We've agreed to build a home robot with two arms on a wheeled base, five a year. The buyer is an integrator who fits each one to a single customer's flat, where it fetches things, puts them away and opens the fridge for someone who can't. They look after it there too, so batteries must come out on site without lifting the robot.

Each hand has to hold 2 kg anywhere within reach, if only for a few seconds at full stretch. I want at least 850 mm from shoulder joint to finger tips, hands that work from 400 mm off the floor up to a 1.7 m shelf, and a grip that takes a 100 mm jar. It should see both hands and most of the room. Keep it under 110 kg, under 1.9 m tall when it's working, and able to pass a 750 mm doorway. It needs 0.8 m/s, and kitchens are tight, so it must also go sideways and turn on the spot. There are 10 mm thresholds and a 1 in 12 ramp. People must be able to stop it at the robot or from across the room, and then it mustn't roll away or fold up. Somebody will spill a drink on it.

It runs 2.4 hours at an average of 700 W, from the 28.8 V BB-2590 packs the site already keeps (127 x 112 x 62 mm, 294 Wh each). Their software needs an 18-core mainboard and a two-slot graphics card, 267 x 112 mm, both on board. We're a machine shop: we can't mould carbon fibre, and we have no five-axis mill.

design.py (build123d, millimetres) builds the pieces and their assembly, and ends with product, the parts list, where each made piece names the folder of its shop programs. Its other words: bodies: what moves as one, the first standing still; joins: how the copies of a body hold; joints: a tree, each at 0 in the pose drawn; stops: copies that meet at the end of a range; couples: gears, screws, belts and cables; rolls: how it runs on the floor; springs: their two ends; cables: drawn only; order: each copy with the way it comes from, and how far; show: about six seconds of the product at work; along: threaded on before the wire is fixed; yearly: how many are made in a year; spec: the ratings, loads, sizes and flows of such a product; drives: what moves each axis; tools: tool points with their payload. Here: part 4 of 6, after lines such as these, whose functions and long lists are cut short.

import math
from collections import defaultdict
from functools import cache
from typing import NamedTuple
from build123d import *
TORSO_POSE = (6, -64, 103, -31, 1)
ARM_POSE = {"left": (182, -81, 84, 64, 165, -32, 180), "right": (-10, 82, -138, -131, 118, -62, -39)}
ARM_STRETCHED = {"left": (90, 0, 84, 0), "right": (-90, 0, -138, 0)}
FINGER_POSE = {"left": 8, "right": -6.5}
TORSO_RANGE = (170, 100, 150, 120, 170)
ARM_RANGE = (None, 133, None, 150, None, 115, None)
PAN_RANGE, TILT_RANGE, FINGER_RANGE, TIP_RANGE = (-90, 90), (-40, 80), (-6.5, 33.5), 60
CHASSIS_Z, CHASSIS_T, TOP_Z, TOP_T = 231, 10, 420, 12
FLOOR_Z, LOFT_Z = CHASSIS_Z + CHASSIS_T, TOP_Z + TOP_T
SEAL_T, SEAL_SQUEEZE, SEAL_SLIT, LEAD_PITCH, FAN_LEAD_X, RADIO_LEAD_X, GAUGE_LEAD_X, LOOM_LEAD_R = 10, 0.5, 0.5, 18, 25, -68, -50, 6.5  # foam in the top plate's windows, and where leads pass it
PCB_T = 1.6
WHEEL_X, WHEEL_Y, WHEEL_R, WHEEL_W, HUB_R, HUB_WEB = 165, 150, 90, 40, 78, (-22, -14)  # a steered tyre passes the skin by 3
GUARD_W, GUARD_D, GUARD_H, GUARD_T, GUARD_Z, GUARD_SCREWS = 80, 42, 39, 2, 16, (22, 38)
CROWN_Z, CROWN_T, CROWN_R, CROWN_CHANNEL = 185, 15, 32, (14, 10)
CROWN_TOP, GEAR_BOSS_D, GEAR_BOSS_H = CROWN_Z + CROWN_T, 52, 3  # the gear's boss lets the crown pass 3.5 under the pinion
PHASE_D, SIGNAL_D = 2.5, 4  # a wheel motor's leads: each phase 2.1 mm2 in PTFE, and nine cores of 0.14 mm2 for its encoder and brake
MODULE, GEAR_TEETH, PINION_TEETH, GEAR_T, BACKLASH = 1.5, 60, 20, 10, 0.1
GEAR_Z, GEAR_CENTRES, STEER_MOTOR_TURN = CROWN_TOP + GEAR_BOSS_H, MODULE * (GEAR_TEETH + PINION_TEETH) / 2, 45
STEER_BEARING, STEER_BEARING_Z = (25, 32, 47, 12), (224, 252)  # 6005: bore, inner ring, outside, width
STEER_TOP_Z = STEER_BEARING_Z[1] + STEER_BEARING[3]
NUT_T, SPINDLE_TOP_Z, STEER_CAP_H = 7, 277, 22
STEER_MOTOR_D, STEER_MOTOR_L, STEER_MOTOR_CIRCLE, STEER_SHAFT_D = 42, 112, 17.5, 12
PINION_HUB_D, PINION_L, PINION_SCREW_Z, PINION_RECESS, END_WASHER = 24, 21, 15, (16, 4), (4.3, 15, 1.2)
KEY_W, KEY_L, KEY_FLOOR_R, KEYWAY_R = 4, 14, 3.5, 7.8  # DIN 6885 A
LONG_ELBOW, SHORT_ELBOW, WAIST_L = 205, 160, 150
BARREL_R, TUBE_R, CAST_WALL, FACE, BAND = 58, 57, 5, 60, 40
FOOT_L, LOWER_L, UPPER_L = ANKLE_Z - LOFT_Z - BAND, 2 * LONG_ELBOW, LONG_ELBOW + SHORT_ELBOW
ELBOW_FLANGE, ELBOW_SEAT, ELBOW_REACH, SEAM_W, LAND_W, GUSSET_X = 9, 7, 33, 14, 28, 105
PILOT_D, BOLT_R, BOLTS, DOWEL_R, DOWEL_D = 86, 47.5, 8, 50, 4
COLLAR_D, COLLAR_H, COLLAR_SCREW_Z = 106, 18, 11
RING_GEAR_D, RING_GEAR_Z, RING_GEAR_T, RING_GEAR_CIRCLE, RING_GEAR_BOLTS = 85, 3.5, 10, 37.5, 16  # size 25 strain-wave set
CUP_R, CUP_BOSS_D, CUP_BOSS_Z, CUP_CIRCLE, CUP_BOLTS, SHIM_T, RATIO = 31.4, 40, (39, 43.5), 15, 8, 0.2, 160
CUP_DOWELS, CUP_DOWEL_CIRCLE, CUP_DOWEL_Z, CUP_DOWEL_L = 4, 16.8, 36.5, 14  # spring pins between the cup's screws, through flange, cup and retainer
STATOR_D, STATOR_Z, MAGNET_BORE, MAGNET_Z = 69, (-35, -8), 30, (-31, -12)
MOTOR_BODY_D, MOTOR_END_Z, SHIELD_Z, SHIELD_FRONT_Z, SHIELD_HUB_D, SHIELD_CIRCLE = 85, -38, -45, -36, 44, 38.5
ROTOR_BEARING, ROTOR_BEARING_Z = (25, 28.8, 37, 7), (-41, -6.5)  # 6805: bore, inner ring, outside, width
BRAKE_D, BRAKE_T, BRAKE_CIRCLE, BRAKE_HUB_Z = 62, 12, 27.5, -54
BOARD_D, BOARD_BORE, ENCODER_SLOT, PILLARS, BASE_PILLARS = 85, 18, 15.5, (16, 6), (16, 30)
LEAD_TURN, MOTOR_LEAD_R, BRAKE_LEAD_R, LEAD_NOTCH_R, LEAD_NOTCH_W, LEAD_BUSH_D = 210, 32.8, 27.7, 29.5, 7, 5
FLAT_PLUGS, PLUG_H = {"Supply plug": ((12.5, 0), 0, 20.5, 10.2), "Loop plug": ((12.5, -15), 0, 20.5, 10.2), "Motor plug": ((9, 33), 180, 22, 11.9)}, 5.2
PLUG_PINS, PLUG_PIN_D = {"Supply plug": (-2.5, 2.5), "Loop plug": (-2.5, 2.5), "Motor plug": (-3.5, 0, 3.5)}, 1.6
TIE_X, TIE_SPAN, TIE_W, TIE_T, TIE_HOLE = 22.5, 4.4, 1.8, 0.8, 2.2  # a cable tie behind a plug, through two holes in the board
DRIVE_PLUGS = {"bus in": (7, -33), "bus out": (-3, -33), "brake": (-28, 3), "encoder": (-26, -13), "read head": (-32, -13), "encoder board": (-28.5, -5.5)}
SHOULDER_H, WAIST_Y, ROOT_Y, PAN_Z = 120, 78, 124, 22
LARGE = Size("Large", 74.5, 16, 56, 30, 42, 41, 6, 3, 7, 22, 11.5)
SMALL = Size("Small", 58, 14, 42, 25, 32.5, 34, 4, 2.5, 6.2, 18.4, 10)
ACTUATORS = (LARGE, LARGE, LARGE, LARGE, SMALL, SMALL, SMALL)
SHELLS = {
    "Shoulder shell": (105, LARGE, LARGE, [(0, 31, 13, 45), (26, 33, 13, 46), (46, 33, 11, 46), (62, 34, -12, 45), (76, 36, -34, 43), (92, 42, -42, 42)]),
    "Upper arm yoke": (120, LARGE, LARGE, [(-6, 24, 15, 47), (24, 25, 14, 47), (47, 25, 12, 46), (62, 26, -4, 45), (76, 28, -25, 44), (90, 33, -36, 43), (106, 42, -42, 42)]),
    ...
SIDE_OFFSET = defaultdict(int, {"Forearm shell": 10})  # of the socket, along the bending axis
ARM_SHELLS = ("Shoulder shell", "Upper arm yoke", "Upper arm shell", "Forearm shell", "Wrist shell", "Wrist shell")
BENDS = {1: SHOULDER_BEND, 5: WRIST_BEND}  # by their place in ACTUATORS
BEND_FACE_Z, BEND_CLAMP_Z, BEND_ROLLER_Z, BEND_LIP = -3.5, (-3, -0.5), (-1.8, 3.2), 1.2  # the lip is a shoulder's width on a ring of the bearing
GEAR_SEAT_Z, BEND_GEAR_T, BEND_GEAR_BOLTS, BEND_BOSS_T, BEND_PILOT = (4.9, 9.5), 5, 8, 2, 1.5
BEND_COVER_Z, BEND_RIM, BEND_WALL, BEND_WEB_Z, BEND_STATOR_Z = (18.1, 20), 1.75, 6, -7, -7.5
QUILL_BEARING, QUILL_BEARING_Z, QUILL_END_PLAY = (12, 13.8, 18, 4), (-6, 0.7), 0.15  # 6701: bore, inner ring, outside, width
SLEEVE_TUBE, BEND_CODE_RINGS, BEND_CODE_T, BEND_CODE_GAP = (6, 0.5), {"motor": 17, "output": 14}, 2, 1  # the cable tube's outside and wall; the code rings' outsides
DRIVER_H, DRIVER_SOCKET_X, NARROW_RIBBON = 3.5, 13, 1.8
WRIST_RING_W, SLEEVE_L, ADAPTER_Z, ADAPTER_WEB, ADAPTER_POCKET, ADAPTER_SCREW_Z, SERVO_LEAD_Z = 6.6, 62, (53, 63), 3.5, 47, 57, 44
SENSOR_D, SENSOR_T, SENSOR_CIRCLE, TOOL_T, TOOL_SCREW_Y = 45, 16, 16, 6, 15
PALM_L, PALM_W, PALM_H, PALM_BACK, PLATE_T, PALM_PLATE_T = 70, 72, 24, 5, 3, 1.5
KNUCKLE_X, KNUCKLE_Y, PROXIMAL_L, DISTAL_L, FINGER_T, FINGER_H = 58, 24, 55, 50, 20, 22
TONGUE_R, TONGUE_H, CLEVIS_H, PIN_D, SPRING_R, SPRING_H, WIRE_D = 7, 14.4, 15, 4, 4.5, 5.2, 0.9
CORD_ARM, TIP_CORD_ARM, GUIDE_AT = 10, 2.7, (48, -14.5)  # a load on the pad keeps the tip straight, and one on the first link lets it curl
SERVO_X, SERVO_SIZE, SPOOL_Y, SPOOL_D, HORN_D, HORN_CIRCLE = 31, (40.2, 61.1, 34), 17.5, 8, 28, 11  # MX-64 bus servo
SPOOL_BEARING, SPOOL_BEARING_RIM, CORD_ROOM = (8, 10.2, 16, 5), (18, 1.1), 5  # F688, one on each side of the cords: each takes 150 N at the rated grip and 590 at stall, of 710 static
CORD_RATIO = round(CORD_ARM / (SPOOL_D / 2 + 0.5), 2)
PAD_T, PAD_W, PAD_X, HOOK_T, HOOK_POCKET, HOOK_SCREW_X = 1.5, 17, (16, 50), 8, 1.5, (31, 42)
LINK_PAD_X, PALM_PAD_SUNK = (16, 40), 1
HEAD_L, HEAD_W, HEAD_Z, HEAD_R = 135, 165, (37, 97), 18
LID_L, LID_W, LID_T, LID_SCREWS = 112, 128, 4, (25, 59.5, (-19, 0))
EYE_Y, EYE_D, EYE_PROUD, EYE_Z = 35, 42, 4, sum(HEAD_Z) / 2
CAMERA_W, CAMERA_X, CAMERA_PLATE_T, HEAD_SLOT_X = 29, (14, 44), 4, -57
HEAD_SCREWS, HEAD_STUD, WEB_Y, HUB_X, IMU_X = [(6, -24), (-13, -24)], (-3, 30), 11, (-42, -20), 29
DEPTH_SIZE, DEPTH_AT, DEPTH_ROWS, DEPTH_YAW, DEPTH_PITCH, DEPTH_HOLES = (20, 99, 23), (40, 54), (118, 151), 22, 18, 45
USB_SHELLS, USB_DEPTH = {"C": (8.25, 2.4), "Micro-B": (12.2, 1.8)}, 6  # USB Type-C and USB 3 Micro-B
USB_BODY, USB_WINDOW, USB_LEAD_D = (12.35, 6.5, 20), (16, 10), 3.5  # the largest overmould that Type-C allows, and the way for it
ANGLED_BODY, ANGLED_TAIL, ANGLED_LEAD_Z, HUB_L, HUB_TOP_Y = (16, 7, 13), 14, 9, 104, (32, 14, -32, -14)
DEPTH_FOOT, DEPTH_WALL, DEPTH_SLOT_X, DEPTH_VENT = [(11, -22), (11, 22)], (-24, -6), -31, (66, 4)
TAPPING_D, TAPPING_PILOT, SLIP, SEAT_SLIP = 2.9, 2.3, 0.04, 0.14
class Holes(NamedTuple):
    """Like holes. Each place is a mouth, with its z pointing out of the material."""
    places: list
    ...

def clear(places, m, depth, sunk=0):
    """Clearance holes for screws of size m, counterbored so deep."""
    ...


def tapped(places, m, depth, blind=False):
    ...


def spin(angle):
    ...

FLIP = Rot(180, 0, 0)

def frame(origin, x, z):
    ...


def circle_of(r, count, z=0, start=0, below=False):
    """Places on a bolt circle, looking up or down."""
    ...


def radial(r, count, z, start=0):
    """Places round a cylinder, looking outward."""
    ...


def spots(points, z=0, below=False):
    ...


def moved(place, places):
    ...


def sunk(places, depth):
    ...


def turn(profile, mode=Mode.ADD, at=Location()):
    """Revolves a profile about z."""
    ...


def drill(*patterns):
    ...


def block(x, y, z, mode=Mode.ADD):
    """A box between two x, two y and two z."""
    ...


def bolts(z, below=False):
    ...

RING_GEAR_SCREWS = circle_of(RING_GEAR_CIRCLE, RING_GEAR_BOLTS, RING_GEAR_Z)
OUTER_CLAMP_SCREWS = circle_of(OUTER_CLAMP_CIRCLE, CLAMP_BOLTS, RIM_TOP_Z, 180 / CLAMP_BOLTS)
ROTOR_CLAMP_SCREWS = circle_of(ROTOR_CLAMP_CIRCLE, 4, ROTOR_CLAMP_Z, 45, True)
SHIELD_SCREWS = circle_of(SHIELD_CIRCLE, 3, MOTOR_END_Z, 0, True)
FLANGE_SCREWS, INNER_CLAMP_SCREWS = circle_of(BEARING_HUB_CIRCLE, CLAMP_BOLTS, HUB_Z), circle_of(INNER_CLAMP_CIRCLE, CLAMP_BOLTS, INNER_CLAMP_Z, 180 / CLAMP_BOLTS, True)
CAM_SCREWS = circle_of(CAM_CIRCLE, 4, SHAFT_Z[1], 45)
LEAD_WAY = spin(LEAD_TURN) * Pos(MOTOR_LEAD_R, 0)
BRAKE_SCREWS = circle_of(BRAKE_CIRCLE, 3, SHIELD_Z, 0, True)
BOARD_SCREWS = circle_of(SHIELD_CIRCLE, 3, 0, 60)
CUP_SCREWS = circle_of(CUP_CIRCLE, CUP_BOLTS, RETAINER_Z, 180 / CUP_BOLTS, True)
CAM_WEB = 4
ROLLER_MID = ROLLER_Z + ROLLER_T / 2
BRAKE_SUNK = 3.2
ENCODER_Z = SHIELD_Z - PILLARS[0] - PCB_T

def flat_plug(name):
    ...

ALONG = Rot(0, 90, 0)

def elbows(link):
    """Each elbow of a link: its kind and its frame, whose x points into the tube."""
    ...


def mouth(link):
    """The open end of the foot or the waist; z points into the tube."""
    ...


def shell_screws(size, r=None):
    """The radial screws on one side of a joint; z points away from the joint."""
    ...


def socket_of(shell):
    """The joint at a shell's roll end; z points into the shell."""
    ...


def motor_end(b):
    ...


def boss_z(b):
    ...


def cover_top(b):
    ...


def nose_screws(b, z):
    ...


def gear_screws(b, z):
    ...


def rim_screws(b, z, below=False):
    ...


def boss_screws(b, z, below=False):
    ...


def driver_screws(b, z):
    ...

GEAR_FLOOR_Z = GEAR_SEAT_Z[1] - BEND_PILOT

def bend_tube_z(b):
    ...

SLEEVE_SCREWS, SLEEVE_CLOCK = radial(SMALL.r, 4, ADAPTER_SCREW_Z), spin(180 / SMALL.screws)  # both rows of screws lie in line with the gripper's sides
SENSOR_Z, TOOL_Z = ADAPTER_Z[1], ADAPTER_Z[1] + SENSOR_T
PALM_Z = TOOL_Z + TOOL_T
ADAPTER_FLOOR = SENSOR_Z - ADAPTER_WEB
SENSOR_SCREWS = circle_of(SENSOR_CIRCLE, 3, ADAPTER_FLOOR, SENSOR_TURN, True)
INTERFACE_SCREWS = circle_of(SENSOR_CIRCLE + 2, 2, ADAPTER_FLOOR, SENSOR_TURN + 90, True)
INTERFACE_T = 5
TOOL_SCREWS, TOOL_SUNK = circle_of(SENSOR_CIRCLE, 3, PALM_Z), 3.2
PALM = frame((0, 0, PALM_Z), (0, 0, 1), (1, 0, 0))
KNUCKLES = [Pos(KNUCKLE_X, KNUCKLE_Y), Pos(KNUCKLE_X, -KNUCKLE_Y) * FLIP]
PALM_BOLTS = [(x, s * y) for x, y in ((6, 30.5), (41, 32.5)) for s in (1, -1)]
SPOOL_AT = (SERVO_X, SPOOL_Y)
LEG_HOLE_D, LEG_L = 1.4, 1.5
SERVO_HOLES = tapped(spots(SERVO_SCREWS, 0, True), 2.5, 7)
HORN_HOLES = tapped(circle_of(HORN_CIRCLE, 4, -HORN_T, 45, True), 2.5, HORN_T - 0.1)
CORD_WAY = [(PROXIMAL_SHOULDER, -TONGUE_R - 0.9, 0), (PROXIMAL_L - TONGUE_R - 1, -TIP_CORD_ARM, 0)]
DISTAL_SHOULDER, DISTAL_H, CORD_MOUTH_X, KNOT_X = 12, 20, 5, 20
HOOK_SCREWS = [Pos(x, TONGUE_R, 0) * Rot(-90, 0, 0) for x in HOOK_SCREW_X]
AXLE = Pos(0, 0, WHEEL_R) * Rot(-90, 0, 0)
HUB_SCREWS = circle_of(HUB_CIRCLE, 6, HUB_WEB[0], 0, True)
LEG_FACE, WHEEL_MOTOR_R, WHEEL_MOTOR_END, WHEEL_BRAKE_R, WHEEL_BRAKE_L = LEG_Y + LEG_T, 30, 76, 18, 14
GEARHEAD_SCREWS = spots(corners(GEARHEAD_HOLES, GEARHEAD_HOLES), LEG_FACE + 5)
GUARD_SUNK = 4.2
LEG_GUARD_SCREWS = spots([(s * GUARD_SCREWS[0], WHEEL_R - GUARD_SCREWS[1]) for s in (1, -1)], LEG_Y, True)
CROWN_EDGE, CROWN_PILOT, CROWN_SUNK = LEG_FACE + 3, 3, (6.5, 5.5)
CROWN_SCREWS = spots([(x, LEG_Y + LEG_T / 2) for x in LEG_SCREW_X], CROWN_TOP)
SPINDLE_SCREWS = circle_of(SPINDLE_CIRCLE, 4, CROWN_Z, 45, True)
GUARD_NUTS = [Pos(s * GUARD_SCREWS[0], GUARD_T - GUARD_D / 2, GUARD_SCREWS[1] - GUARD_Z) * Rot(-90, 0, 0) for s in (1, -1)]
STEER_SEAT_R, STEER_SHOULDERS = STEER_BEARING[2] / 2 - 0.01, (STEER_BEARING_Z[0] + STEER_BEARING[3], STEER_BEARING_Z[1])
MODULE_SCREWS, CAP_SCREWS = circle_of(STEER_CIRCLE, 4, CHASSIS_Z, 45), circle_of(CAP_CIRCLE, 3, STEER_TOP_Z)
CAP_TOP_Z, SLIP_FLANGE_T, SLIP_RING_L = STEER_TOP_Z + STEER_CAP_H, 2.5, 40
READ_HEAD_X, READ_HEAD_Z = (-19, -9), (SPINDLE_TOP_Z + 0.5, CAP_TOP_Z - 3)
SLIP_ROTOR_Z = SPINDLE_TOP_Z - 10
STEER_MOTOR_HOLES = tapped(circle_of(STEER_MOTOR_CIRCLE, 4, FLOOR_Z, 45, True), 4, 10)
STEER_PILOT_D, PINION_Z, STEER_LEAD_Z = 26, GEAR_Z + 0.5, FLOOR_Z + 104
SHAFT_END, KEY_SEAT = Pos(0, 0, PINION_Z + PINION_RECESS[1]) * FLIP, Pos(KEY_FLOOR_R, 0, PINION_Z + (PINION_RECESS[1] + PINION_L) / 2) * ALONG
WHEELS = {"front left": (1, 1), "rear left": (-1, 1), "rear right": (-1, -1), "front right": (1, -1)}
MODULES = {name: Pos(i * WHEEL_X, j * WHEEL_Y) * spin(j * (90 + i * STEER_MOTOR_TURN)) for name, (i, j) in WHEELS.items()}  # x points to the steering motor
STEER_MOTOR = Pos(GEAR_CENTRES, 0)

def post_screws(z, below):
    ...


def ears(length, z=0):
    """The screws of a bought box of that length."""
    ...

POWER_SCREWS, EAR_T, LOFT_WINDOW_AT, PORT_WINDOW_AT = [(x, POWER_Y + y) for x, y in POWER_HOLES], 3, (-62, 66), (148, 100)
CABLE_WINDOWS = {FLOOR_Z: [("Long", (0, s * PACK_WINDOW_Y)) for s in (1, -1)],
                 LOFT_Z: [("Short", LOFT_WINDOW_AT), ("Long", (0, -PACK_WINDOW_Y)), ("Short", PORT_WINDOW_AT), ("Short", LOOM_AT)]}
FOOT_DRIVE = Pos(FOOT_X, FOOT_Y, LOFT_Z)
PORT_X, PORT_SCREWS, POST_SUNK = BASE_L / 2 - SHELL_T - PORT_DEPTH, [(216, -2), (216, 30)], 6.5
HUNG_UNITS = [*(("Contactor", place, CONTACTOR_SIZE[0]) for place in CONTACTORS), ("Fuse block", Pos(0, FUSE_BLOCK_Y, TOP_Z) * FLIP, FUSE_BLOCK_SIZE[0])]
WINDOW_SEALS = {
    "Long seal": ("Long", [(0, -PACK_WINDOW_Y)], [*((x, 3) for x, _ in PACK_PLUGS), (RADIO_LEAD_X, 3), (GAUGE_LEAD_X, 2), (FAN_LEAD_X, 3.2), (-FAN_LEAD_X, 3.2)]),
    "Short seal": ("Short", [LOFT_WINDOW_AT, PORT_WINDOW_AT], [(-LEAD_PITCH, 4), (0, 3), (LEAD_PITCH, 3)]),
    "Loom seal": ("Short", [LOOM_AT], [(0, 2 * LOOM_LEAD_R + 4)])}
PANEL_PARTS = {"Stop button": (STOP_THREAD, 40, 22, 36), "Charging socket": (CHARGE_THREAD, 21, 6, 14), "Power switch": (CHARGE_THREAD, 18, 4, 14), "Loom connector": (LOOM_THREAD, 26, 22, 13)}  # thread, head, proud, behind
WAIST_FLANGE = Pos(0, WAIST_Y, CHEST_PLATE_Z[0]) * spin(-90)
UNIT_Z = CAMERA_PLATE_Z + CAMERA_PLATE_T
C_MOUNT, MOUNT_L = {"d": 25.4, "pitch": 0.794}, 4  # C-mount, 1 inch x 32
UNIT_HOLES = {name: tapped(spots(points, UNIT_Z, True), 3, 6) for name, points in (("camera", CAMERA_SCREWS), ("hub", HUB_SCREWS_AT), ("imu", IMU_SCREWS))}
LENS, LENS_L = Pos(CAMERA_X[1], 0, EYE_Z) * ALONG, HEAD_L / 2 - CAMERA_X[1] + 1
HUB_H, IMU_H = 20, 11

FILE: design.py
# Sockets: z points out, and an angled plug's lead leaves along x
CAMERA_SOCKET = frame((CAMERA_X[0], 0, EYE_Z), (0, 1, 0), (-1, 0, 0))
HUB_END_SOCKETS = [frame((sum(HUB_X) / 2, s * HUB_L / 2, EYE_Z), (1, 0, 0), (0, s, 0)) for s in (1, -1)]
HUB_TOP_SOCKETS = [Pos(DEPTH_SLOT_X, y, UNIT_Z + HUB_H) * spin(90) for y in HUB_TOP_Y]


def usb_shell(kind, places, depth=USB_DEPTH, mode=Mode.ADD):
    with BuildSketch(*map(Plane, places)) as shell:
        SlotOverall(*USB_SHELLS[kind])
    extrude(shell.sketch, -depth, mode=mode)


def usb_sockets(kind, *places):
    usb_shell(kind, places, USB_DEPTH + 0.3, Mode.SUBTRACT)


def make_usb_plug(kind, angled=False):
    width, thickness, length = ANGLED_BODY if angled else USB_BODY
    with BuildPart() as plug:
        block((-width / 2, ANGLED_TAIL if angled else width / 2), (-thickness / 2, thickness / 2), (0, length))
        fillet(plug.edges().filter_by(Axis.Z), 1.5)
        usb_shell(kind, [Location()])
    return plug.part


def make_stereo_camera():
    with BuildPart() as camera:
        block(CAMERA_X, (-CAMERA_W / 2, CAMERA_W / 2), (UNIT_Z, UNIT_Z + CAMERA_W))
        drill(UNIT_HOLES["camera"], Holes([LENS], C_MOUNT["d"], MOUNT_L + 1))
        usb_sockets("Micro-B", CAMERA_SOCKET)
    return camera.part


def make_lens():
    with BuildPart() as barrel:
        turn([(9, -MOUNT_L), (C_MOUNT["d"] / 2, -MOUNT_L), (C_MOUNT["d"] / 2, 0), (14, 0), (14, 4), (17, 7), (17, 13), (EYE_D / 2, 16), (EYE_D / 2, LENS_L, 0.5), (18, LENS_L), (9, 6)])
    return barrel.part


def make_lens_glass():
    with BuildPart() as glass:
        with BuildSketch(Plane.XZ):
            with BuildLine():
                Polyline((0, LENS_L + EYE_PROUD), (0, 0), (8.98, 0), (8.98, 6), (17.98, LENS_L))
                RadiusArc((17.98, LENS_L), (0, LENS_L + EYE_PROUD), -42.5)
            make_face()
        revolve(axis=Axis.Z)
    return glass.part


def make_camera_hub():
    with BuildPart() as hub:
        block(HUB_X, (-HUB_L / 2, HUB_L / 2), (UNIT_Z, UNIT_Z + HUB_H))
        drill(UNIT_HOLES["hub"])
        usb_sockets("C", *HUB_END_SOCKETS, *HUB_TOP_SOCKETS)
    return hub.part


def make_inertial_unit():
    with BuildPart() as unit:
        block((IMU_X - 12, IMU_X + 12), (-12, 12), (UNIT_Z, UNIT_Z + IMU_H))
        drill(UNIT_HOLES["imu"])
    return unit.part


DEPTH_CAMERAS = [Pos(DEPTH_AT[0], s * DEPTH_AT[1], z) * spin(-s * DEPTH_YAW) * Rot(0, t * DEPTH_PITCH, 0) for s in (1, -1) for z, t in zip(DEPTH_ROWS, (-1, 1))]
DEPTH_BACK, DEPTH_SEAT, GLASS_T = Pos(-DEPTH_SIZE[0] / 2, 0, 0) * Rot(0, -90, 0), 7, 1
DEPTH_SCREWS = moved(DEPTH_BACK, spots([(0, s * DEPTH_HOLES / 2) for s in (1, -1)]))
DEPTH_CAMERA_HOLES, DEPTH_SOCKET = tapped(DEPTH_SCREWS, 3, 5), DEPTH_BACK * spin(90)


def make_depth_camera():
    depth, width, height = DEPTH_SIZE
    with BuildPart() as camera:
        with BuildSketch(Plane.YZ):
            SlotOverall(width, height)
        extrude(amount=depth / 2, both=True)
        fillet(camera.faces().filter_by(Axis.X).edges(), 1.5)
        with BuildSketch(Plane.YZ.offset(depth / 2)):
            SlotOverall(width - 4, height - 4)
        extrude(amount=-GLASS_T, mode=Mode.SUBTRACT)
        with BuildSketch(Plane.XY.offset(height / 2), Plane.XY.offset(-height / 2)):  # a vent above and below
            SlotOverall(*DEPTH_VENT, rotation=90)
        extrude(amount=2, both=True, mode=Mode.SUBTRACT)
        drill(DEPTH_CAMERA_HOLES)
        usb_sockets("C", DEPTH_SOCKET)
    return camera.part


def make_depth_window():
    depth, width, height = DEPTH_SIZE
    with BuildPart() as glass:
        with BuildSketch(Plane.YZ.offset(depth / 2)):
            SlotOverall(width - 4.1, height - 4.1)
        extrude(amount=-GLASS_T)
        drill(Holes([Pos(depth / 2, y, 0) * ALONG for y in (-35, -18, 20, 35)], 7, 0.3))
    return glass.part


def make_depth_bracket():
    """A V of two walls, whose seats turn the four cameras across each other."""
    z0, z1 = HEAD_Z[1] + LID_T, DEPTH_ROWS[1] + 15
    with BuildPart() as half:
        with BuildSketch(Plane(Pos(*DEPTH_AT) * spin(-DEPTH_YAW) * Location(Plane.YZ.offset(DEPTH_WALL[0])))) as wall:
            with Locations((-80, z0)):
                Rectangle(113, z1 - z0, align=Align.MIN)
            fillet(wall.vertices().group_by(Axis.X)[-1], 10)
        extrude(amount=DEPTH_WALL[1] - DEPTH_WALL[0])
        block((-100, 100), (-100, 0), (0, 200), Mode.SUBTRACT)
        for place in DEPTH_CAMERAS[:2]:
            add(place * Solid.make_box(40, DEPTH_SIZE[1] + 2, DEPTH_SIZE[2] + 1, Plane((-DEPTH_SIZE[0] / 2, -DEPTH_SIZE[1] / 2 - 1, -DEPTH_SIZE[2] / 2 - 0.5))), mode=Mode.SUBTRACT)
            drill(clear(moved(place, sunk(DEPTH_SCREWS, -20)), 3, 20, 20 - DEPTH_SEAT))
            with BuildSketch(Plane(place * DEPTH_SOCKET)):
                RectangleRounded(*USB_WINDOW, 2)
            extrude(amount=20, mode=Mode.SUBTRACT)
    with BuildPart() as bracket:
        add(half.part)
        mirror(about=Plane.XZ)
        drill(Holes(spots(DEPTH_FOOT, z0, True), TAPPING_PILOT, 10))
    return bracket.part


# ---- Putting it together: each copy's place, body and step of assembly
COPIES, BODIES = defaultdict(list), defaultdict(list, base=[])
JOINS, JOINTS, COUPLES, DRIVES, STOPS, SPRINGS, TOOLS, CABLES, ORDER = ([] for _ in range(9))
ROBOT = spin(180)
UP, DOWN, AHEAD, BACK, LEFT, RIGHT = (0, 0, 1), (0, 0, -1), (1, 0, 0), (-1, 0, 0), (0, 1, 0), (0, -1, 0)
SCREW_NAMES = {"cap": "Cap screw", "button": "Button screw", "countersunk": "Countersunk screw", "set": "Set screw"}


def point(place, at=(0, 0, 0)):
    return [round(v, 4) for v in (place * Pos(*at)).position]


def heading(place, way=UP):
    return [round(v, 6) for v in (place * Pos(*way)).position - place.position]


def copy_of(piece, body, place):
    COPIES[piece].append(place)
    BODIES[body].append(name := f"{piece}-{len(COPIES[piece])}")
    return name


def step(steps, names, place, way=UP, travel=50):
    steps.append({"put": names, "from": heading(place, way), "travel": travel})
    return names


def put(steps, piece, body, place, way=UP, travel=50):
    """One copy, which comes from a direction in its own frame."""
    return step(steps, [copy_of(piece, body, place)], place, way, travel)[0]


def put_all(steps, piece, body, places, way=UP, travel=30):
    """Copies that come the same way share a step."""
    names, ways = [copy_of(piece, body, p) for p in places], defaultdict(list)
    for name, p in zip(names, places):
        ways[tuple(round(v, 4) + 0 for v in heading(p, way))].append((name, p))
    for same in ways.values():
        step(steps, [name for name, _ in same], same[0][1], way, travel)
    return names


def screws(steps, body, place, places, m, length, kind="cap"):
    piece = f"Tapping screw {m}x{length}" if m == TAPPING_D else f"{SCREW_NAMES[kind]} M{m}x{length}"
    return put_all(steps, piece, body, moved(place, places), UP, length + 3)


def group(steps, name, inner, place, way=UP, travel=100):
    """What was built aside goes in as one."""
    steps.append({"group": name, "steps": inner})
    step(steps, [f"@{name}"], place, way, travel)


def hinge(name, on, moves, place, limits=None, angle=0, **more):
    """A joint about the z of place; limits count from the straight posture, angle is where it stands."""
    JOINTS.append({"name": name, "type": "hinge", "on": on, "moves": moves, "at": point(place), "axis": heading(place), **({"range": [v - angle for v in limits]} if limits else {}), **more})


def drive(joint, by, rated, peak, speed, brake=False):
    DRIVES.append({"joint": joint, "by": by, "rated": rated, "peak": peak, "speed": speed, "brake": brake})


def cable(d, *legs, finish="black rubber"):
    """A cable along straight runs with rounded corners. Each leg is a body, a frame and points in that frame."""
    stops = [(body, Vector(point(place, p))) for body, place, *points in legs for p in points]
    ways = [(b[1] - a[1]).normalized() for a, b in zip(stops, stops[1:])]
    through = [(*stops[0], ways[0])]
    for (body, p), a, b in zip(stops[1:-1], ways, ways[1:]):
        cut = 3.3 * d * math.tan(math.radians(a.get_angle(b)) / 2)
        through += [(body, p - a * cut, a), (body, p + b * cut, b)] if cut > 0.05 else [(body, p, a)]
    through.append((*stops[-1], ways[-1]))
    through = [s for k, s in enumerate(through) if k in (0, len(through) - 1) or (s[1] - through[k - 1][1]).length > 0.4 * d and (k < len(through) - 2 or (s[1] - through[-1][1]).length > 0.4 * d)]
    CABLES.append({"d": d, "finish": finish, "through": [[body, [round(v, 2) for v in p], [round(v, 4) for v in way]] for body, p, way in through]})


def free(body, place, p, way):
    """A point of a cable that hangs free, with its direction."""
    return [body, point(place, p), heading(place, Vector(way).normalized())]


def loop(d, *stops):
    CABLES.append({"d": d, "finish": "black rubber", "through": [free(*stop) for stop in stops]})


def panel_part(steps, piece, body, place):
    put(steps, piece, body, place, UP, 45)
    put(steps, f"Panel nut M{PANEL_PARTS[piece][0]}", body, place * Pos(0, 0, -7), DOWN, PANEL_PARTS[piece][3])


def edge_strips(steps, plate, z):
    """Gives the strip at each window."""
    strips = {at: put(steps, f"{kind} edge strip", "base", ROBOT * Pos(*at, z), UP, 20) for kind, at in CABLE_WINDOWS[z]}
    JOINS.extend([strip, plate, "glue"] for strip in strips.values())
    return strips


def pillars(steps, body, place, length):
    put_all(steps, f"Pillar M3x{length}", body, moved(place, BOARD_SCREWS), UP, 12)
    return place * Pos(0, 0, length)


def plug_end(name, y=0, out=0, z=PLUG_H / 2):
    """A point of a lead, so far out from the end of a flat plug."""
    return point(flat_plug(name), (FLAT_PLUGS[name][2] + out, y, z))


def servo_drive(steps, body, place, pillar, tied=()):
    """A drive on three pillars, with a tie behind each of the tied plugs; place looks away from the face that they stand on. Gives the face that carries its plugs."""
    seat_at, bench = pillars(steps, body, place, pillar), []
    board, face = put(bench, "Servo drive", body, seat_at), seat_at * Pos(0, 0, PCB_T)
    JOINS.extend([put(bench, name, body, face * flat_plug(name), UP, 15), board, "solder"] for name in FLAT_PLUGS)
    for name in tied:
        bench.append({"put": [tie := copy_of("Cable tie", body, face * flat_plug(name) * Pos(TIE_X, 0))], "in_place": "threaded"})
        JOINS.append([tie, board, "tie"])
    group(steps, board.lower(), bench, face, UP, 25)
    return face


def arch(d, a, b, over):
    """A lead between two upright sockets in the base, each a frame and a place in it; it runs at the height over."""
    (x, y, z), (u, v, w) = (point(place, (*at, 0)) for place, at in (a, b))
    cable(d, ("base", Location(), (x, y, z), (x, y, over), (u, v, over), (u, v, w)))


def wheel_module(steps, name):
    fork, wheel, pinion = f"{name} fork", f"{name} wheel", f"{name} pinion"
    fixed = ROBOT * MODULES[name]
    turning = Location(fixed.position) * ROBOT * spin(90 - 90 * WHEELS[name][1])
    axle, motor = turning * AXLE, fixed * STEER_MOTOR
    steer_by = step(steps, [copy_of("Steering motor", "base", motor), copy_of("Steering shaft", pinion, motor)], motor)
    screws(steps, "base", motor, sunk(STEER_MOTOR_HOLES.places, -CHASSIS_T), 4, 18)
    put(steps, "Key", pinion, motor * KEY_SEAT, UP, 10)
    small = put(steps, "Steering pinion", pinion, motor * Pos(0, 0, PINION_Z), DOWN, 30)
    put(steps, "End washer", pinion, motor * SHAFT_END, UP, 10)
    screws(steps, pinion, motor, sunk([SHAFT_END], -END_WASHER[2]), 4, 10, "button")
    screws(steps, pinion, motor, radial(KEY_FLOOR_R + KEY_W + 6, 1, PINION_Z + PINION_SCREW_Z), 4, 6, "set")

    module, guard, rim = [], [], []
    put(module, "Fork leg", fork, axle)
    put(module, "Fork crown", fork, turning)
    screws(module, fork, turning, sunk(CROWN_SCREWS, CROWN_SUNK[0]), 6, 20)
    big = put(module, "Steering gear", fork, turning * Pos(0, 0, GEAR_Z))
    spindle = put(module, "Steering spindle", fork, turning)
    screws(module, fork, turning, sunk(SPINDLE_SCREWS, CROWN_SUNK[1]), 5, 30)
    place = turning * Pos(0, LEG_FACE + GUARD_D / 2, GUARD_Z)
    sheet = put(guard, "Motor guard", fork, place)
    JOINS.extend([nut, sheet, "press"] for nut in put_all(guard, "Clinch nut", fork, moved(place, GUARD_NUTS), UP, 10))
    group(module, f"{name} guard", guard, place, LEFT, 30)
    screws(module, fork, axle, sunk(LEG_GUARD_SCREWS, GUARD_SUNK), 4, 12)
    wheel_by = step(module, [copy_of("Wheel motor", fork, axle), copy_of("Wheel flange", wheel, axle)], axle, UP, 110)
    screws(module, fork, axle, GEARHEAD_SCREWS, 5, 16)
    hub = put(rim, "Wheel hub", wheel, axle)
    JOINS.append([put(rim, "Tyre", wheel, axle), hub, "glue"])
    group(module, f"{name} rim", rim, axle, DOWN, 50)
    screws(module, wheel, axle, HUB_SCREWS, 5, 16)

    head = []
    housing = put(head, "Steering housing", "base", fixed)
    for z, way in zip(STEER_BEARING_Z, (DOWN, UP)):
        place = fixed * Pos(0, 0, z)
        outer, _ = step(head, [copy_of("Steering bearing outer", "base", place), copy_of("Steering bearing inner", fork, place)], place, way, 20)
        JOINS.append([outer, housing, "press"])
        if way == DOWN:
            put(head, "Steering spacer", fork, fixed, UP, 35)
    group(module, f"{name} head", head, fixed, UP, 70)
    put(module, "Lock nut", fork, turning * Pos(0, 0, STEER_TOP_Z), UP, 20)
    JOINS.append([put(module, "Steering encoder ring", fork, turning, UP, 15), spindle, "glue"])
    top = []
    cap = put(top, "Steering cap", "base", fixed)
    JOINS.append([put(top, "Steering read head", "base", fixed, DOWN, 25), cap, "glue"])
    group(module, f"{name} cap", top, fixed, UP, 30)
    _, rotor = step(module, [copy_of("Slip ring body", "base", fixed), copy_of("Slip ring rotor", fork, fixed)], fixed, UP, 30)
    JOINS.append([rotor, spindle, "glue"])
    screws(module, "base", fixed, sunk(CAP_SCREWS, -STEER_CAP_H - SLIP_FLANGE_T), 3, 30)
    group(steps, f"{name} module", module, fixed, DOWN, 120)
    screws(steps, "base", fixed, sunk(MODULE_SCREWS, -CHASSIS_T), 5, 18)

    hinge(f"{name} steer", "base", fork, turning * Pos(0, 0, sum(STEER_SHOULDERS) / 2))
    hinge(f"{name} pinion", "base", pinion, motor * Pos(0, 0, FLOOR_Z))
    hinge(f"{name} wheel", fork, wheel, axle)
    COUPLES.append({"follows": f"{name} pinion", "drive": f"{name} steer", "ratio": -GEAR_TEETH / PINION_TEETH, "between": [small, big]})
    drive(f"{name} steer", steer_by, 9, 20, 180)
    drive(f"{name} wheel", wheel_by, 11, 20, 640, True)  # the peak is what the servo drive's 17 A give; the brakes' 4 x 3 N m hold on 1 in 8, and are too weak to pitch over a robot that would stand on 10 degrees
    lane = CROWN_TOP - CROWN_CHANNEL[1] + SIGNAL_D / 2 + 0.3
    for d, x in ((SIGNAL_D, -3.9), *((PHASE_D, k * (PHASE_D + 0.1) - 0.5) for k in range(3))):
        cable(d, (fork, turning, (x, -1.5, SLIP_ROTOR_Z), (x, -1.5, lane), (x, 56, lane), (x, 56, WHEEL_R + WHEEL_MOTOR_R + 7)))


BUS_D, BUS_H, FEED_D, FEED_H = 2.5, 17, 3.2, 13  # the fieldbus, and the flat twin of the torso's supply: thickness, and height over a drive


def module_wiring(name, lower, upper):
    """The lower drive steers, and the upper one drives and brakes the wheel."""
    fixed, left = ROBOT * MODULES[name], WHEELS[name][1] > 0
    motor, top, lead_z, socket = fixed * STEER_MOTOR, CAP_TOP_Z + SLIP_RING_L, sum(READ_HEAD_Z) / 2, -STEER_MOTOR_D / 2 - 3
    into = lambda board, plug, h: ("base", board, (*DRIVE_PLUGS[plug], h), (*DRIVE_PLUGS[plug], 0))
    phases = lambda board, out, z, y=0: ("base", board, plug_end("Motor plug", y, out, z - board.position.Z), plug_end("Motor plug", y, out), plug_end("Motor plug", y))
    cable(3, ("base", motor, (socket, 0, STEER_LEAD_Z + 3), (socket - 14, 0, STEER_LEAD_Z + 3)), phases(lower, 25, STEER_LEAD_Z + 3))
    cable(2, ("base", motor, (socket, 0, STEER_LEAD_Z), (socket - 10, 0, STEER_LEAD_Z)), ("base", lower, (-42, 22, STEER_LEAD_Z - lower.position.Z), (-42, 22, 15)), into(lower, "encoder", 15))
    cable(2, ("base", fixed, (READ_HEAD_X[0], 0, lead_z), (-44, 0, lead_z), (-58, 0, lower.position.Z + 19)), into(lower, "read head", 19))
    for y in PLUG_PINS["Motor plug"]:
        cable(PHASE_D, ("base", Location(fixed.position, upper.orientation), (0, -y, top), (0, -y, top + 15 + y)), phases(upper, 20, top + 15 + y, y))
    for plug, x, h in (("encoder", -7, 10), ("brake", -13, 7.5)):
        arch(2, (fixed * Pos(0, 0, top), (x, 0)), (upper, DRIVE_PLUGS[plug]), top + h)
    cable(4, ("base", upper, plug_end("Loop plug"), plug_end("Loop plug", 0, 20)), ("base", lower, plug_end("Supply plug", 0, 20), plug_end("Supply plug")))
    first, second = (upper, lower) if left else (lower, upper)
    cable(BUS_D, ("base", first, (*DRIVE_PLUGS["bus out"], 0), (*DRIVE_PLUGS["bus out"], BUS_H), (-23, -42, BUS_H)), ("base", second, (-23, -42, BUS_H)), into(second, "bus in", BUS_H))


BOARD_FACE_Z, FEED_ENDS = SHIELD_Z - sum(PILLARS) - 2 * PCB_T, ("torso 2", "torso 5")

def torso_drive(name, on, moves, fixed, angle, limit, pose, sense=1):
    """One drive, built on the bench. Gives its steps, the frame of its output and that of its servo drive."""
    output, rotor, steps, shaft_steps, shield_steps, cup_steps = fixed * spin(angle), f"{name} rotor", [], [], [], []
    housing = put(steps, "Drive housing", on, fixed)
    put(steps, "Ring gear", on, fixed, UP, 35)
    screws(steps, on, fixed, sunk(RING_GEAR_SCREWS, -RING_GEAR_T), 4, 16)
    shaft = put(shaft_steps, "Rotor shaft", rotor, fixed)
    magnets = put(shaft_steps, "Magnet rotor", rotor, fixed, DOWN)
    shield = put(shield_steps, "End shield", on, fixed)
    JOINS.append([put(shield_steps, "Lead bush", on, fixed * LEAD_WAY, DOWN, 12), shield, "glue"])
    put(shield_steps, "Wave washer", on, fixed, UP, 15)
    rear, front = (step(where, [copy_of("Rotor bearing outer", on, fixed * Pos(0, 0, z)), copy_of("Rotor bearing inner", rotor, fixed * Pos(0, 0, z))], fixed, DOWN, 42)
                   for z, where in zip(ROTOR_BEARING_Z, (shaft_steps, steps)))
    JOINS.extend([[front[0], housing, "press"], [front[1], shaft, "press"], [rear[1], shaft, "press"], [put(shaft_steps, "Tube bush", rotor, fixed, DOWN, 15), shaft, "press"]])
    put(steps, "Rotor clamp", on, fixed, DOWN, 35)
    screws(steps, on, fixed, sunk(ROTOR_CLAMP_SCREWS, 0.3), 2.5, 8, "countersunk")
    stator = put(steps, "Stator", on, fixed, DOWN, 35)
    group(steps, f"{name} shaft", shaft_steps, fixed, DOWN, 50)
    group(steps, f"{name} shield", shield_steps, fixed, DOWN, 25)
    screws(steps, on, fixed, sunk(SHIELD_SCREWS, SHIELD_Z - MOTOR_END_Z), 3, 12)
    put(steps, "Rotor spacer", rotor, fixed, UP, 35)
    cam = put(steps, "Wave generator", rotor, fixed, UP, 35)
    screws(steps, rotor, fixed, sunk(CAM_SCREWS, -CAM_WEB), 2.5, 10)
    bearing_steps, clamp_steps = [], []
    put(bearing_steps, "Bearing hub", moves, output)
    step(bearing_steps, [copy_of("Roller bearing outer", on, fixed), copy_of("Roller bearing inner", moves, output)], fixed, DOWN, 15)
    put(bearing_steps, "Inner clamp", moves, output, DOWN, 10)
    screws(bearing_steps, moves, output, sunk(INNER_CLAMP_SCREWS, 0.3), 3, 8, "countersunk")
    group(steps, f"{name} bearing", bearing_steps, fixed, UP, 20)
    put(clamp_steps, "Outer clamp", on, fixed)
    clamp_steps.append({"put": [copy_of("Output seal", on, fixed)], "in_place": "opened"})
    group(steps, f"{name} clamp", clamp_steps, fixed, UP, 20)
    screws(steps, on, fixed, sunk(OUTER_CLAMP_SCREWS, 0.3), 4, 12, "countersunk")
    flange = put(cup_steps, "Output flange", moves, output)
    tube = put(cup_steps, "Cable tube", moves, output, DOWN, 25)
    put(cup_steps, "Friction shim", moves, output, DOWN, 115)
    cup = put(cup_steps, "Flexspline", moves, output, DOWN, 115)
    put(cup_steps, "Cup retainer", moves, output, DOWN, 115)
    screws(cup_steps, moves, output, CUP_SCREWS, 6, 16)
    JOINS.extend([dowel, flange, "press"] for dowel in put_all(cup_steps, "Spring pin", moves, moved(output, circle_of(CUP_DOWEL_CIRCLE, CUP_DOWELS, CUP_DOWEL_Z)), UP, 20))
    group(steps, f"{name} cup", cup_steps, fixed, UP, 105)
    screws(steps, moves, output, FLANGE_SCREWS, 4, 22)
    JOINS.append([put(steps, "Tube seal", rotor, fixed, DOWN, 15), shaft, "press"])
    step(steps, [copy_of("Brake body", on, fixed), copy_of("Brake disc", rotor, fixed)], fixed, DOWN, 25)
    screws(steps, on, fixed, sunk(BRAKE_SCREWS, BRAKE_SUNK - BRAKE_T), 3, 16)
    JOINS.extend([[stator, housing, "glue"], [magnets, shaft, "glue"], [tube, flange, "glue"], [put(steps, "Motor encoder ring", rotor, fixed, DOWN, 15), shaft, "glue"]])
    pillars(steps, on, fixed * Pos(0, 0, SHIELD_Z) * FLIP, PILLARS[0])
    put(steps, "Encoder board", on, fixed * Pos(0, 0, ENCODER_Z), DOWN, 20)
    JOINS.append([put(steps, "Output encoder ring", moves, output, DOWN, 15), tube, "glue"])
    board = servo_drive(steps, on, fixed * Pos(0, 0, ENCODER_Z) * FLIP, PILLARS[1], ["Supply plug"] + ["Loop plug"] * (name not in FEED_ENDS))
    screws(steps, on, board, BOARD_SCREWS, 3, 5)
    JOINS.append([put(steps, "Dowel 4x10", on, fixed * Pos(DOWEL_R, 0, -5), DOWN, 10), housing, "press"])
    JOINS.append([put(steps, "Dowel 4x12", moves, output * Pos(DOWEL_R, 0, BAND - 7), UP, 12), flange, "press"])

    hinge(name, on, moves, fixed * Pos(0, 0, ROLLER_MID) * (FLIP if sense < 0 else Location()), (-limit, limit), pose)
    hinge(rotor, on, rotor, fixed * Pos(0, 0, sum(MAGNET_Z) / 2) * (FLIP if sense < 0 else Location()))
    COUPLES.append({"follows": rotor, "drive": name, "ratio": -RATIO, "between": [cam, cup], "unit": True})
    # 1.25 N m rated and 2.7 N m allowed, times 160, at 70 %. The gear bears 140 N m on average, 229 at each start and stop, and 408 for a moment
    drive(name, [stator, magnets], 140, 300, 55, True)

    notch, (x, y) = board * spin(-LEAD_TURN), DRIVE_PLUGS["brake"]
    for k, (dr, across, h) in enumerate(((0.45, -0.82, 7), (0.45, 0.82, 9.5), (-0.97, 0, 7))):
        cable(1.6, (on, notch, (MOTOR_LEAD_R + dr, across, BOARD_FACE_Z - STATOR_Z[0]), (MOTOR_LEAD_R + dr, across, h)), (on, board, *(plug_end("Motor plug", 3.5 * (k - 1), out) for out in (7 - k / 2, 0))))
    for s, colour in ((1, "red"), (-1, "black")):
        cable(1.4, (on, notch, (BRAKE_LEAD_R, 0.8 * s, BOARD_FACE_Z - SHIELD_Z + BRAKE_T), (BRAKE_LEAD_R, 0.8 * s, 10.5 - 0.7 * s)), (on, board, (x, y + s, 10.5 - 0.7 * s), (x, y + s, 0)), finish=f"{colour} rubber")
    return steps, output, board


def elbow_screws(steps, body, place):
    screws(steps, body, place, bolts(FACE - ELBOW_SEAT, True), 5, 14)


def mouth_screws(steps, body, place):
    screws(steps, body, place, radial(BARREL_R - 0.3, BOLTS, COLLAR_SCREW_Z), 5, 14, "countersunk")


def torso(steps):
    """From the foot to the waist drive. Gives the chest's frame, the caps, which go on last, and each servo drive's body and frame."""
    q, top = TORSO_POSE, []
    strips = edge_strips(top, put(top, "Top plate", "base", ROBOT), LOFT_Z)
    JOINS.extend([put(top, name, "base", ROBOT * Pos(*at, LOFT_Z - SEAL_T), UP, 20), strips[at], "glue"] for name, (_, places, _) in WINDOW_SEALS.items() for at in places)
    for piece, place, length in HUNG_UNITS:
        put(top, piece, "base", ROBOT * place, UP, 15)
        screws(top, "base", ROBOT * place, ears(length, EAR_T), 4, 10)
    fixed = ROBOT * FOOT_DRIVE
    bench, output, board = torso_drive("torso 1", "base", "foot", fixed, q[0], TORSO_RANGE[0], q[0])
    group(top, "torso 1 drive", bench, fixed, UP, 90)
    screws(top, "base", fixed, bolts(-TOP_T, True), 5, 20)
    group(steps, "top", top, ROBOT, UP, 90)
    screws(steps, "base", ROBOT, post_screws(LOFT_Z - POST_SUNK, False), 6, 16)
    collar = output * Pos(0, 0, BAND)
    put(steps, "Yaw collar", "foot", collar, UP, 20)
    screws(steps, "foot", collar, bolts(COLLAR_H), 5, 25)
    link = collar * frame((0, 0, FOOT_L), DOWN, LEFT)
    put(steps, "Foot", "foot", link, BACK, 35)
    mouth_screws(steps, "foot", link * mouth("Foot"))
    on, caps, boards = "foot", [("long", "foot", link)], [("base", board)]
    for k, (piece, body, sense) in enumerate((("Lower link", "lower link", 1), ("Upper link", "upper link", -1), ("Waist", "waist", 1)), 1):
        elbow = caps[-1][2]
        fixed = elbow * Pos(0, 0, FACE)
        bench, output, board = torso_drive(f"torso {k + 1}", on, body, fixed, 180 + sense * q[k], TORSO_RANGE[k], q[k], sense)
        boards.append((on, board))
        group(steps, f"torso {k + 1} drive", bench, fixed, UP, 90)
        elbow_screws(steps, on, elbow)
        link = output * Pos(0, 0, BAND + FACE) * FLIP
        put(steps, piece, body, link, DOWN, 30)
        elbow_screws(steps, body, link)
        caps += [(kind, body, link * place) for kind, place in elbows(piece)]
        on = body
    fixed = link * frame((WAIST_L, 0, 0), UP, AHEAD)
    bench, output, board = torso_drive("torso 5", "waist", "chest", fixed, q[4], TORSO_RANGE[4], q[4])
    put(bench, "Yaw collar", "waist", fixed * FLIP, UP, 85)
    screws(bench, "waist", fixed * FLIP, bolts(COLLAR_H), 5, 25)
    group(steps, "torso 5 drive", bench, fixed, UP, 90)
    mouth_screws(steps, "waist", link * mouth("Waist"))
    return output * Pos(0, 0, BAND) * WAIST_FLANGE.inverse(), caps, [*boards, ("waist", board)]


def shell_screws_in(steps, body, place, size, folded=False):
    """In a folded elbow, a screw is lowered beside the other link before it is driven."""
    screws(steps, body, place, shell_screws(size, size.r - 0.3), size.screw, 10 if size is LARGE else 8, "countersunk")
    for one in steps[-size.screws:] if folded else []:
        if Vector(one["from"]).dot(Vector(heading(place, AHEAD))) < -0.1:
            one["path"] = [[v * one["travel"] for v in one["from"]], heading(place, (0, 0, 80))]
            del one["from"], one["travel"]


def actuator(steps, name, size, on, moves, case, output, axis, limits, angle, **more):
    """An actuator goes into the seat at case."""
    by = step(steps, [copy_of(f"{size.name} actuator case", on, case), copy_of(f"{size.name} actuator output", moves, output)], case, DOWN, size.half_l + 5)
    hinge(name, on, moves, axis, limits, angle, **more)
    drive(name, by, *((12, 30, 36) if size is LARGE else (3.6, 7, 48)))


def bend_drive(steps, name, b, on, moves, case, output, axis, limits, angle, **more):
    """The drive of a shoulder's or a wrist's bend is built on the bench, and goes into the seat at case."""
    fixed, rotor, m, end, piece = case * FLIP, f"{name} rotor", b.size.screw, motor_end(b), lambda kind: f"{b.name} {kind}"
    bench, ring_steps, shaft_steps, cup_steps = [], [], [], []
    housing = put(bench, piece("drive housing"), on, fixed)
    put(ring_steps, piece("output ring"), moves, output)
    roller = Pos(0, 0, BEND_ROLLER_Z[0])
    step(ring_steps, [copy_of(piece("roller bearing outer"), moves, output * roller), copy_of(piece("roller bearing inner"), on, fixed * roller)], fixed, DOWN, 10)
    put(ring_steps, piece("bearing clamp"), moves, output, DOWN, 10)
    screws(ring_steps, moves, output, sunk(rim_screws(b, BEND_CLAMP_Z[0], True), 0.3), 2.5, 8, "countersunk")
    group(bench, f"{name} bearing", ring_steps, fixed, UP, 15)
    shaft = put(shaft_steps, piece("rotor shaft"), rotor, fixed)
    for z, way in zip(QUILL_BEARING_Z, (DOWN, UP)):
        _, inner = step(shaft_steps, [copy_of("Arm rotor bearing outer", on, fixed * Pos(0, 0, z)), copy_of("Arm rotor bearing inner", rotor, fixed * Pos(0, 0, z))], fixed, way, 30)
        JOINS.append([inner, shaft, "press"])
    group(bench, f"{name} shaft", shaft_steps, fixed, UP, 45)
    put(bench, piece("gear seat"), on, fixed, UP, 20)
    screws(bench, on, fixed, sunk(nose_screws(b, GEAR_FLOOR_Z), 0.3), m, 10, "countersunk")
    put(bench, piece("ring gear"), on, fixed, UP, 20)
    screws(bench, on, fixed, gear_screws(b, GEAR_SEAT_Z[1] + BEND_GEAR_T), m, 10)
    cam = put(bench, piece("wave generator"), rotor, fixed, UP, 20)
    stator, magnets = put(bench, piece("stator"), on, fixed, DOWN, 25), put(bench, piece("magnet rotor"), rotor, fixed, DOWN, 25)
    motor_ring = put(bench, "Arm motor encoder ring", rotor, fixed * Pos(0, 0, end + BEND_CODE_GAP), DOWN, 10)
    put(bench, piece("driver"), on, fixed, DOWN, 10)
    screws(bench, on, fixed, driver_screws(b, end - PCB_T), 2.5, 6)
    flange = put(cup_steps, piece("output flange"), moves, output)
    cup = put(cup_steps, piece("flexspline"), moves, output, DOWN, 25)
    screws(cup_steps, moves, output, boss_screws(b, boss_z(b) - BEND_BOSS_T, True), b.boss_screws[2], 2 * b.boss_screws[2])
    tube = put(cup_steps, piece("cable tube"), moves, output, DOWN, 30)
    group(bench, f"{name} cup", cup_steps, fixed, UP, 55)
    screws(bench, moves, output, rim_screws(b, BEND_COVER_Z[1]), 2.5, 12)
    output_ring = put(bench, "Arm output encoder ring", moves, output * Pos(0, 0, bend_tube_z(b)[0]), DOWN, 10)
    JOINS.extend([*pair, "glue"] for pair in ((stator, housing), (cam, shaft), (magnets, shaft), (motor_ring, shaft), (tube, flange), (output_ring, tube)))
    group(steps, f"{name} drive", bench, fixed, UP, b.size.half_l + 5)

    hinge(name, on, moves, axis, limits, angle, **more)
    hinge(rotor, on, rotor, axis)
    COUPLES.append({"follows": rotor, "drive": name, "ratio": -b.ratio, "between": [cam, cup], "unit": True})
    drive(name, [stator, magnets], *b.rating)
    for lead in circle_of(b.stator[0] / 2 - 3, 3):
        cable(1, (on, fixed * lead, (0, 0, BEND_STATOR_Z - b.stator[1]), (0, 0, end)))


def cuffed_shell(steps, shell, body, place, entry):
    """A shell whose cuffs are glued in on a jig; it goes onto the actuator at entry. Gives the cuffs at its cup and at its socket."""
    _, cup, socket, _ = SHELLS[shell]
    bench = []
    name = put(bench, shell, body, place)
    cuffs = [put(bench, f"{size.name} cuff", body, at, DOWN, 15) for size, at in ((cup, place), (socket, place * socket_of(shell)))]
    JOINS.extend([cuff, name, "glue"] for cuff in cuffs)
    group(steps, name.lower(), bench, entry, UP, cup.half_l + 5)
    return cuffs


def band(steps, size, body, case, cuff):
    name = copy_of(f"{size.name} band", body, case * FLIP)
    steps.append({"put": [name], "in_place": "opened"})
    JOINS.append([name, cuff, "snap"])


def ribbon(body, place, *points, across=(0, 2.5, 0)):
    for s in (1, -1):
        cable(0.6, (body, place * Pos(*(s * v for v in across)), *points), finish="#c8a040 plastic")


def flat_cable(body, place, shell, bend=None, driver=None):
    """Through a shell, from one actuator to the next. Where its cup holds a bend drive, the cable ends on the driver; with driver, the body and frame of that, it comes through the drive's tube."""
    length, cup, socket, rows = SHELLS[shell]
    z, end = cup.half_l + 3.5, length - socket.half_l
    middle = [(x, 0, (low + high) / 2) for x, _, low, high in rows if cup.r < x < end - 14]
    z = max(z, cover_top(bend) + 1) if driver else z
    onward = [(cup.step / 2 + 2, 0, z), *middle, (end - 7, 0, SIDE_OFFSET[shell]), (end + 1.5, 0, SIDE_OFFSET[shell])]
    if driver:
        (on, case), over = driver, cup.half_l + 3.5
        for y in (NARROW_RIBBON, -NARROW_RIBBON):
            cable(0.6, (on, case * Pos(0, y), (-DRIVER_SOCKET_X, 0, cup.half_l), (-DRIVER_SOCKET_X, 0, over), (0, 0, over)), (body, place * Pos(0, y), (0, 0, z), *onward), finish="#c8a040 plastic")
    elif bend:
        ribbon(body, place, (DRIVER_SOCKET_X, 0, cup.half_l), (DRIVER_SOCKET_X, 0, z), *onward)
    else:
        ribbon(body, place, (0, 0, cup.half_l - 1.5), (0, 0, z), *onward)


def gripper(steps, side, wrist):
    hand, spool, angle, palm = f"{side} hand", f"{side} spool", FINGER_POSE[side], wrist * PALM
    body = put(steps, "Palm", hand, palm, AHEAD, 20)
    heads = [Pos(PALM_BACK, s * TOOL_SCREW_Y, 0) * ALONG for s in (1, -1)]  # lowered behind the webs, and driven between them
    steps.append({"put": screws([], hand, palm, heads, 4, 10), "path": [heading(palm, (10.5, 0, 0)), heading(palm, (0, 0, 20))]})
    for place in (palm * Pos(*SPOOL_AT) * side_up * Pos(0, 0, CORD_ROOM / 2) for side_up in (Location(), FLIP)):
        outer, _ = step(steps, [copy_of("Spool bearing outer", hand, place), copy_of("Spool bearing inner", spool, place)], place, UP, 15)
        JOINS.append([outer, body, "glue"])
    drum = put(steps, "Spool", spool, palm * Pos(*SPOOL_AT), UP, 25)
    JOINS.extend([inner, drum, "glue"] for inner in BODIES[spool][:2])
    JOINS.append([put(steps, "Link pad", hand, palm * Pos(PALM_L - PALM_PAD_SUNK, 0) * ALONG, UP, 10), body, "glue"])
    servo_steps, servo = [], palm * Pos(0, 0, PALM_H / 2 + PLATE_T)
    horn = servo * Pos(*SPOOL_AT)
    by = step(servo_steps, [copy_of("Servo case", hand, servo), copy_of("Servo horn", spool, horn)], servo)
    put(servo_steps, "Servo plate", hand, servo * Pos(0, 0, -PLATE_T), DOWN, 15)
    screws(servo_steps, hand, servo, sunk(SERVO_HOLES.places, -PLATE_T), 2.5, 8)
    screws(servo_steps, spool, horn, HORN_HOLES.places, 2.5, 4)
    ratio = CORD_RATIO
    hinge(f"{side} grip", hand, spool, horn, [-ratio * a for a in FINGER_RANGE[::-1]], -ratio * angle)  # the servo winds up to 55 degrees more to curl the tips
    drive(f"{side} grip", by, 1.5, 6, 90)
    JOINS.append([put(steps, "Dowel 4x24", hand, palm * Pos(*GUIDE_AT, -PALM_H / 2), UP, 28), body, "glue"])
    wound, (gx, gy) = SPOOL_D / 2 + 0.5, GUIDE_AT
    leaves, wrap = (72, 17), ratio * (FINGER_RANGE[1] - angle) + 15  # both cords are wound the same way round; the far one turns on a guide pin
    leads = [[], [(hand, palm, (gx - 1.6, gy - 3.9, 0))]]
    for k, knuckle in enumerate(KNUCKLES):
        name = f"{side} finger {'AB'[k]}"
        root = palm * knuckle * spin(angle)
        tip, finger, tip_steps = root * Pos(PROXIMAL_L, 0), [], []
        distal = put(tip_steps, "Distal link", f"{name} tip", tip)
        JOINS.append([put(tip_steps, "Finger pad", f"{name} tip", tip * Pos(sum(PAD_X) / 2, -FINGER_T / 2) * Rot(90, 0, 0), UP, 10), distal, "glue"])
        put(tip_steps, "Hook", f"{name} tip", tip * Pos(0, TONGUE_R + HOOK_T / 2) * (FLIP if k else Location()), RIGHT if k else LEFT, 10)
        screws(tip_steps, f"{name} tip", tip, sunk(HOOK_SCREWS, HOOK_POCKET - HOOK_T), TAPPING_D, 16)
        proximal = put(finger, "Proximal link", name, root)
        JOINS.append([put(finger, "Link pad", name, root * Pos(sum(LINK_PAD_X) / 2, -FINGER_T / 2) * Rot(90, 0, 0), UP, 10), proximal, "glue"])
        for where, piece, owner, other, place, bend in ((tip_steps, "Tip spring", f"{name} tip", name, tip, 0), (finger, f"Knuckle spring {side}", name, hand, root, angle)):
            seat_at = place * Pos(0, 0, TONGUE_H / 2 - SPRING_H)
            SPRINGS.append({"copy": put(where, piece, owner, seat_at, UP, 10), "from": [owner, point(seat_at, (SPRING_R, 0, -LEG_L))],
                            "to": [other, point(seat_at * spin(180 - bend), (SPRING_R, 0, SPRING_H + LEG_L))]})
        group(finger, f"{name} tip", tip_steps, tip, AHEAD, 25)
        JOINS.append([put(finger, "Dowel 4x22", name, tip * Pos(0, 0, -FINGER_H / 2), UP, 25), proximal, "glue"])
        group(steps, name, finger, root, AHEAD, 30)
        JOINS.append([put(steps, "Dowel 4x24", hand, palm * Pos(knuckle.position) * Pos(0, 0, -PALM_H / 2), UP, 28), body, "glue"])
        hinge(name, hand, name, root, FINGER_RANGE, angle)
        hinge(f"{name} tip", name, f"{name} tip", tip, (-TIP_RANGE, 0), after={f"{side} grip": -ratio * (FINGER_RANGE[1] - angle)})
        STOPS.extend({"joint": f"{name} tip", "at": end, "between": [distal, proximal]} for end in (0, -TIP_RANGE))
        COUPLES.append({"follows": name, "drive": f"{side} grip", "ratio": -1 / ratio, "cable": True})
        drum = [point(spin(a), (CORD_ARM + 0.2, 0, 0)) for a in (-103 - 0.75 * angle, -88 - 0.25 * angle)]
        run_off = palm * Pos(*SPOOL_AT, 0.5 - k) * spin(leaves[k])
        cable(1, (hand, run_off, (wound, 0, 0)), *leads[k], (name, root, *drum, *CORD_WAY), (f"{name} tip", tip, (KNOT_X - 1, -TIP_CORD_ARM, 0)), finish="white plastic")
        CABLES[-1]["through"].insert(0, free(spool, run_off * spin(wrap), (wound, 0, 0), RIGHT))
    group(steps, f"{side} servo", servo_steps, palm, UP, 35)
    put(steps, "Palm plate", hand, palm * Pos(0, 0, -PALM_H / 2 - PALM_PLATE_T), DOWN, 15)
    screws(steps, hand, palm, spots(PALM_BOLTS, -PALM_H / 2 - PALM_PLATE_T, True), 3, 30)
    TOOLS.append({"on": body, "at": point(palm, (PALM_L + 33, 0, 0)), "payload_kg": 2})  # the middle of a bottle that lies against the palm


def wrist_stack(steps, side, wrist):
    hand, end = f"{side} hand", []
    put(steps, "Wrist sleeve", hand, wrist, UP, 30)
    shell_screws_in(steps, hand, wrist * SLEEVE_CLOCK, SMALL)
    put(end, "Sensor adapter", hand, wrist)
    put(end, "Force sensor", hand, wrist, UP, 10)
    screws(end, hand, wrist, sunk(SENSOR_SCREWS, 0.3), 3, 8, "countersunk")
    put(end, "Wrist interface", hand, wrist, DOWN, 10)
    screws(end, hand, wrist, sunk(INTERFACE_SCREWS, -INTERFACE_T), 3, 8)
    put(end, "Tool adapter", hand, wrist, UP, 10)
    screws(end, hand, wrist, sunk(TOOL_SCREWS, TOOL_SUNK), 3, 8)
    gripper(end, side, wrist)
    group(steps, f"{side} tool", end, wrist, UP, 25)
    screws(steps, hand, wrist, sunk(SLEEVE_SCREWS, 0.3), SMALL.screw, 8, "countersunk")
    board_z, servo_x = ADAPTER_FLOOR - INTERFACE_T, PALM_H / 2 + PLATE_T + 12
    ribbon(hand, wrist, (0, 0, SMALL.half_l - 1.5), (0, 0, board_z))
    cable(3, (hand, wrist, (0, 0, ADAPTER_FLOOR), (0, 0, SENSOR_Z)))
    for y, colour in ((1.4, "black"), (0, "#5a1820"), (-1.4, "#5a1820")):  # return, 12 V and data
        cable(1.3, (hand, wrist * Pos(0, y), (12, 0, board_z), (12, 0, SERVO_LEAD_Z), (SMALL.r + 8, 0, SERVO_LEAD_Z), (SMALL.r + 5, 0, SLEEVE_L + 4), (46, 0, PALM_Z - 6), (servo_x, 0, PALM_Z - 1),
                    (servo_x, 0, PALM_Z + SERVO_X - SERVO_SIZE[0] / 2 + 2.5)), finish=f"{colour} rubber")


def shoulder(chest, s):
    return chest * Pos(0, s * ROOT_Y, 0) * Rot(-90 * s, 0, 0) * spin(90 * s)


def arm(steps, side, chest):
    s, q, bench, bands = 1 if side == "left" else -1, ARM_POSE[side], [], []
    axis = shoulder(chest, s)
    case, on, parent = shoulder(chest, s) * FLIP, "chest", None
    for k, size in enumerate(ACTUATORS):
        body, bends = f"{side} arm {k + 1}" if k < 6 else f"{side} hand", k % 2
        turned = axis * (Rot(0, q[k], 0) if bends else spin(q[k]))
        shell = ARM_SHELLS[k] if k < 6 else None
        place = shell and turned * (frame((0, 0, 0), UP, LEFT) if bends else frame((0, 0, SHELLS[shell][0]), DOWN, RIGHT))
        output = turned * SLEEVE_CLOCK if not shell else place if bends else place * socket_of(shell)
        limit, stretched = ARM_RANGE[k], {f"{side} arm {i + 1}": angle - q[i] for i, angle in enumerate(ARM_STRETCHED[side]) if i != k}
        (bend_drive if k in BENDS else actuator)(bench, f"{side} arm {k + 1}", BENDS.get(k, size), on, body, case, output, axis * Rot(-90 * bends, 0, 0), limit and (-limit, limit), q[k], after=stretched)
        if k:
            shell_screws_in(bench, on, case, size)
        if not shell:
            JOINS.append([put(bench, "Wrist ring", on, axis, UP, 30), parent, "glue"])
            wrist_stack(bench, side, turned)
            break
        cuffs = cuffed_shell(bench, shell, body, place, output)
        shell_screws_in(bench, body, output, size, bends and abs(q[k]) > 110)
        flat_cable(body, place, shell, BENDS.get(k if bends else k + 1), (on, case) if k in BENDS else None)
        if k:
            band(bands, size, on, case, parent)
        axis, on, parent = turned * Pos(0, SIDE_OFFSET[shell], SHELLS[shell][0]), body, cuffs[bends]
        case = place * socket_of(shell) if bends else place
    group(steps, f"{side} arm", bench + bands, chest, (0, s, 0), 60)
    shell_screws_in(steps, "chest", shoulder(chest, s) * FLIP, LARGE)


def plug_in(steps, piece, unit, socket, *then):
    """A plug comes straight at its socket; then is the rest of its way, where there is no straight one."""
    name = copy_of(piece, "head", socket)
    steps.append({"put": [name], "path": [heading(socket, (0, 0, USB_DEPTH + 1 if then else 35)), *then]})
    JOINS.append([name, unit, "press"])
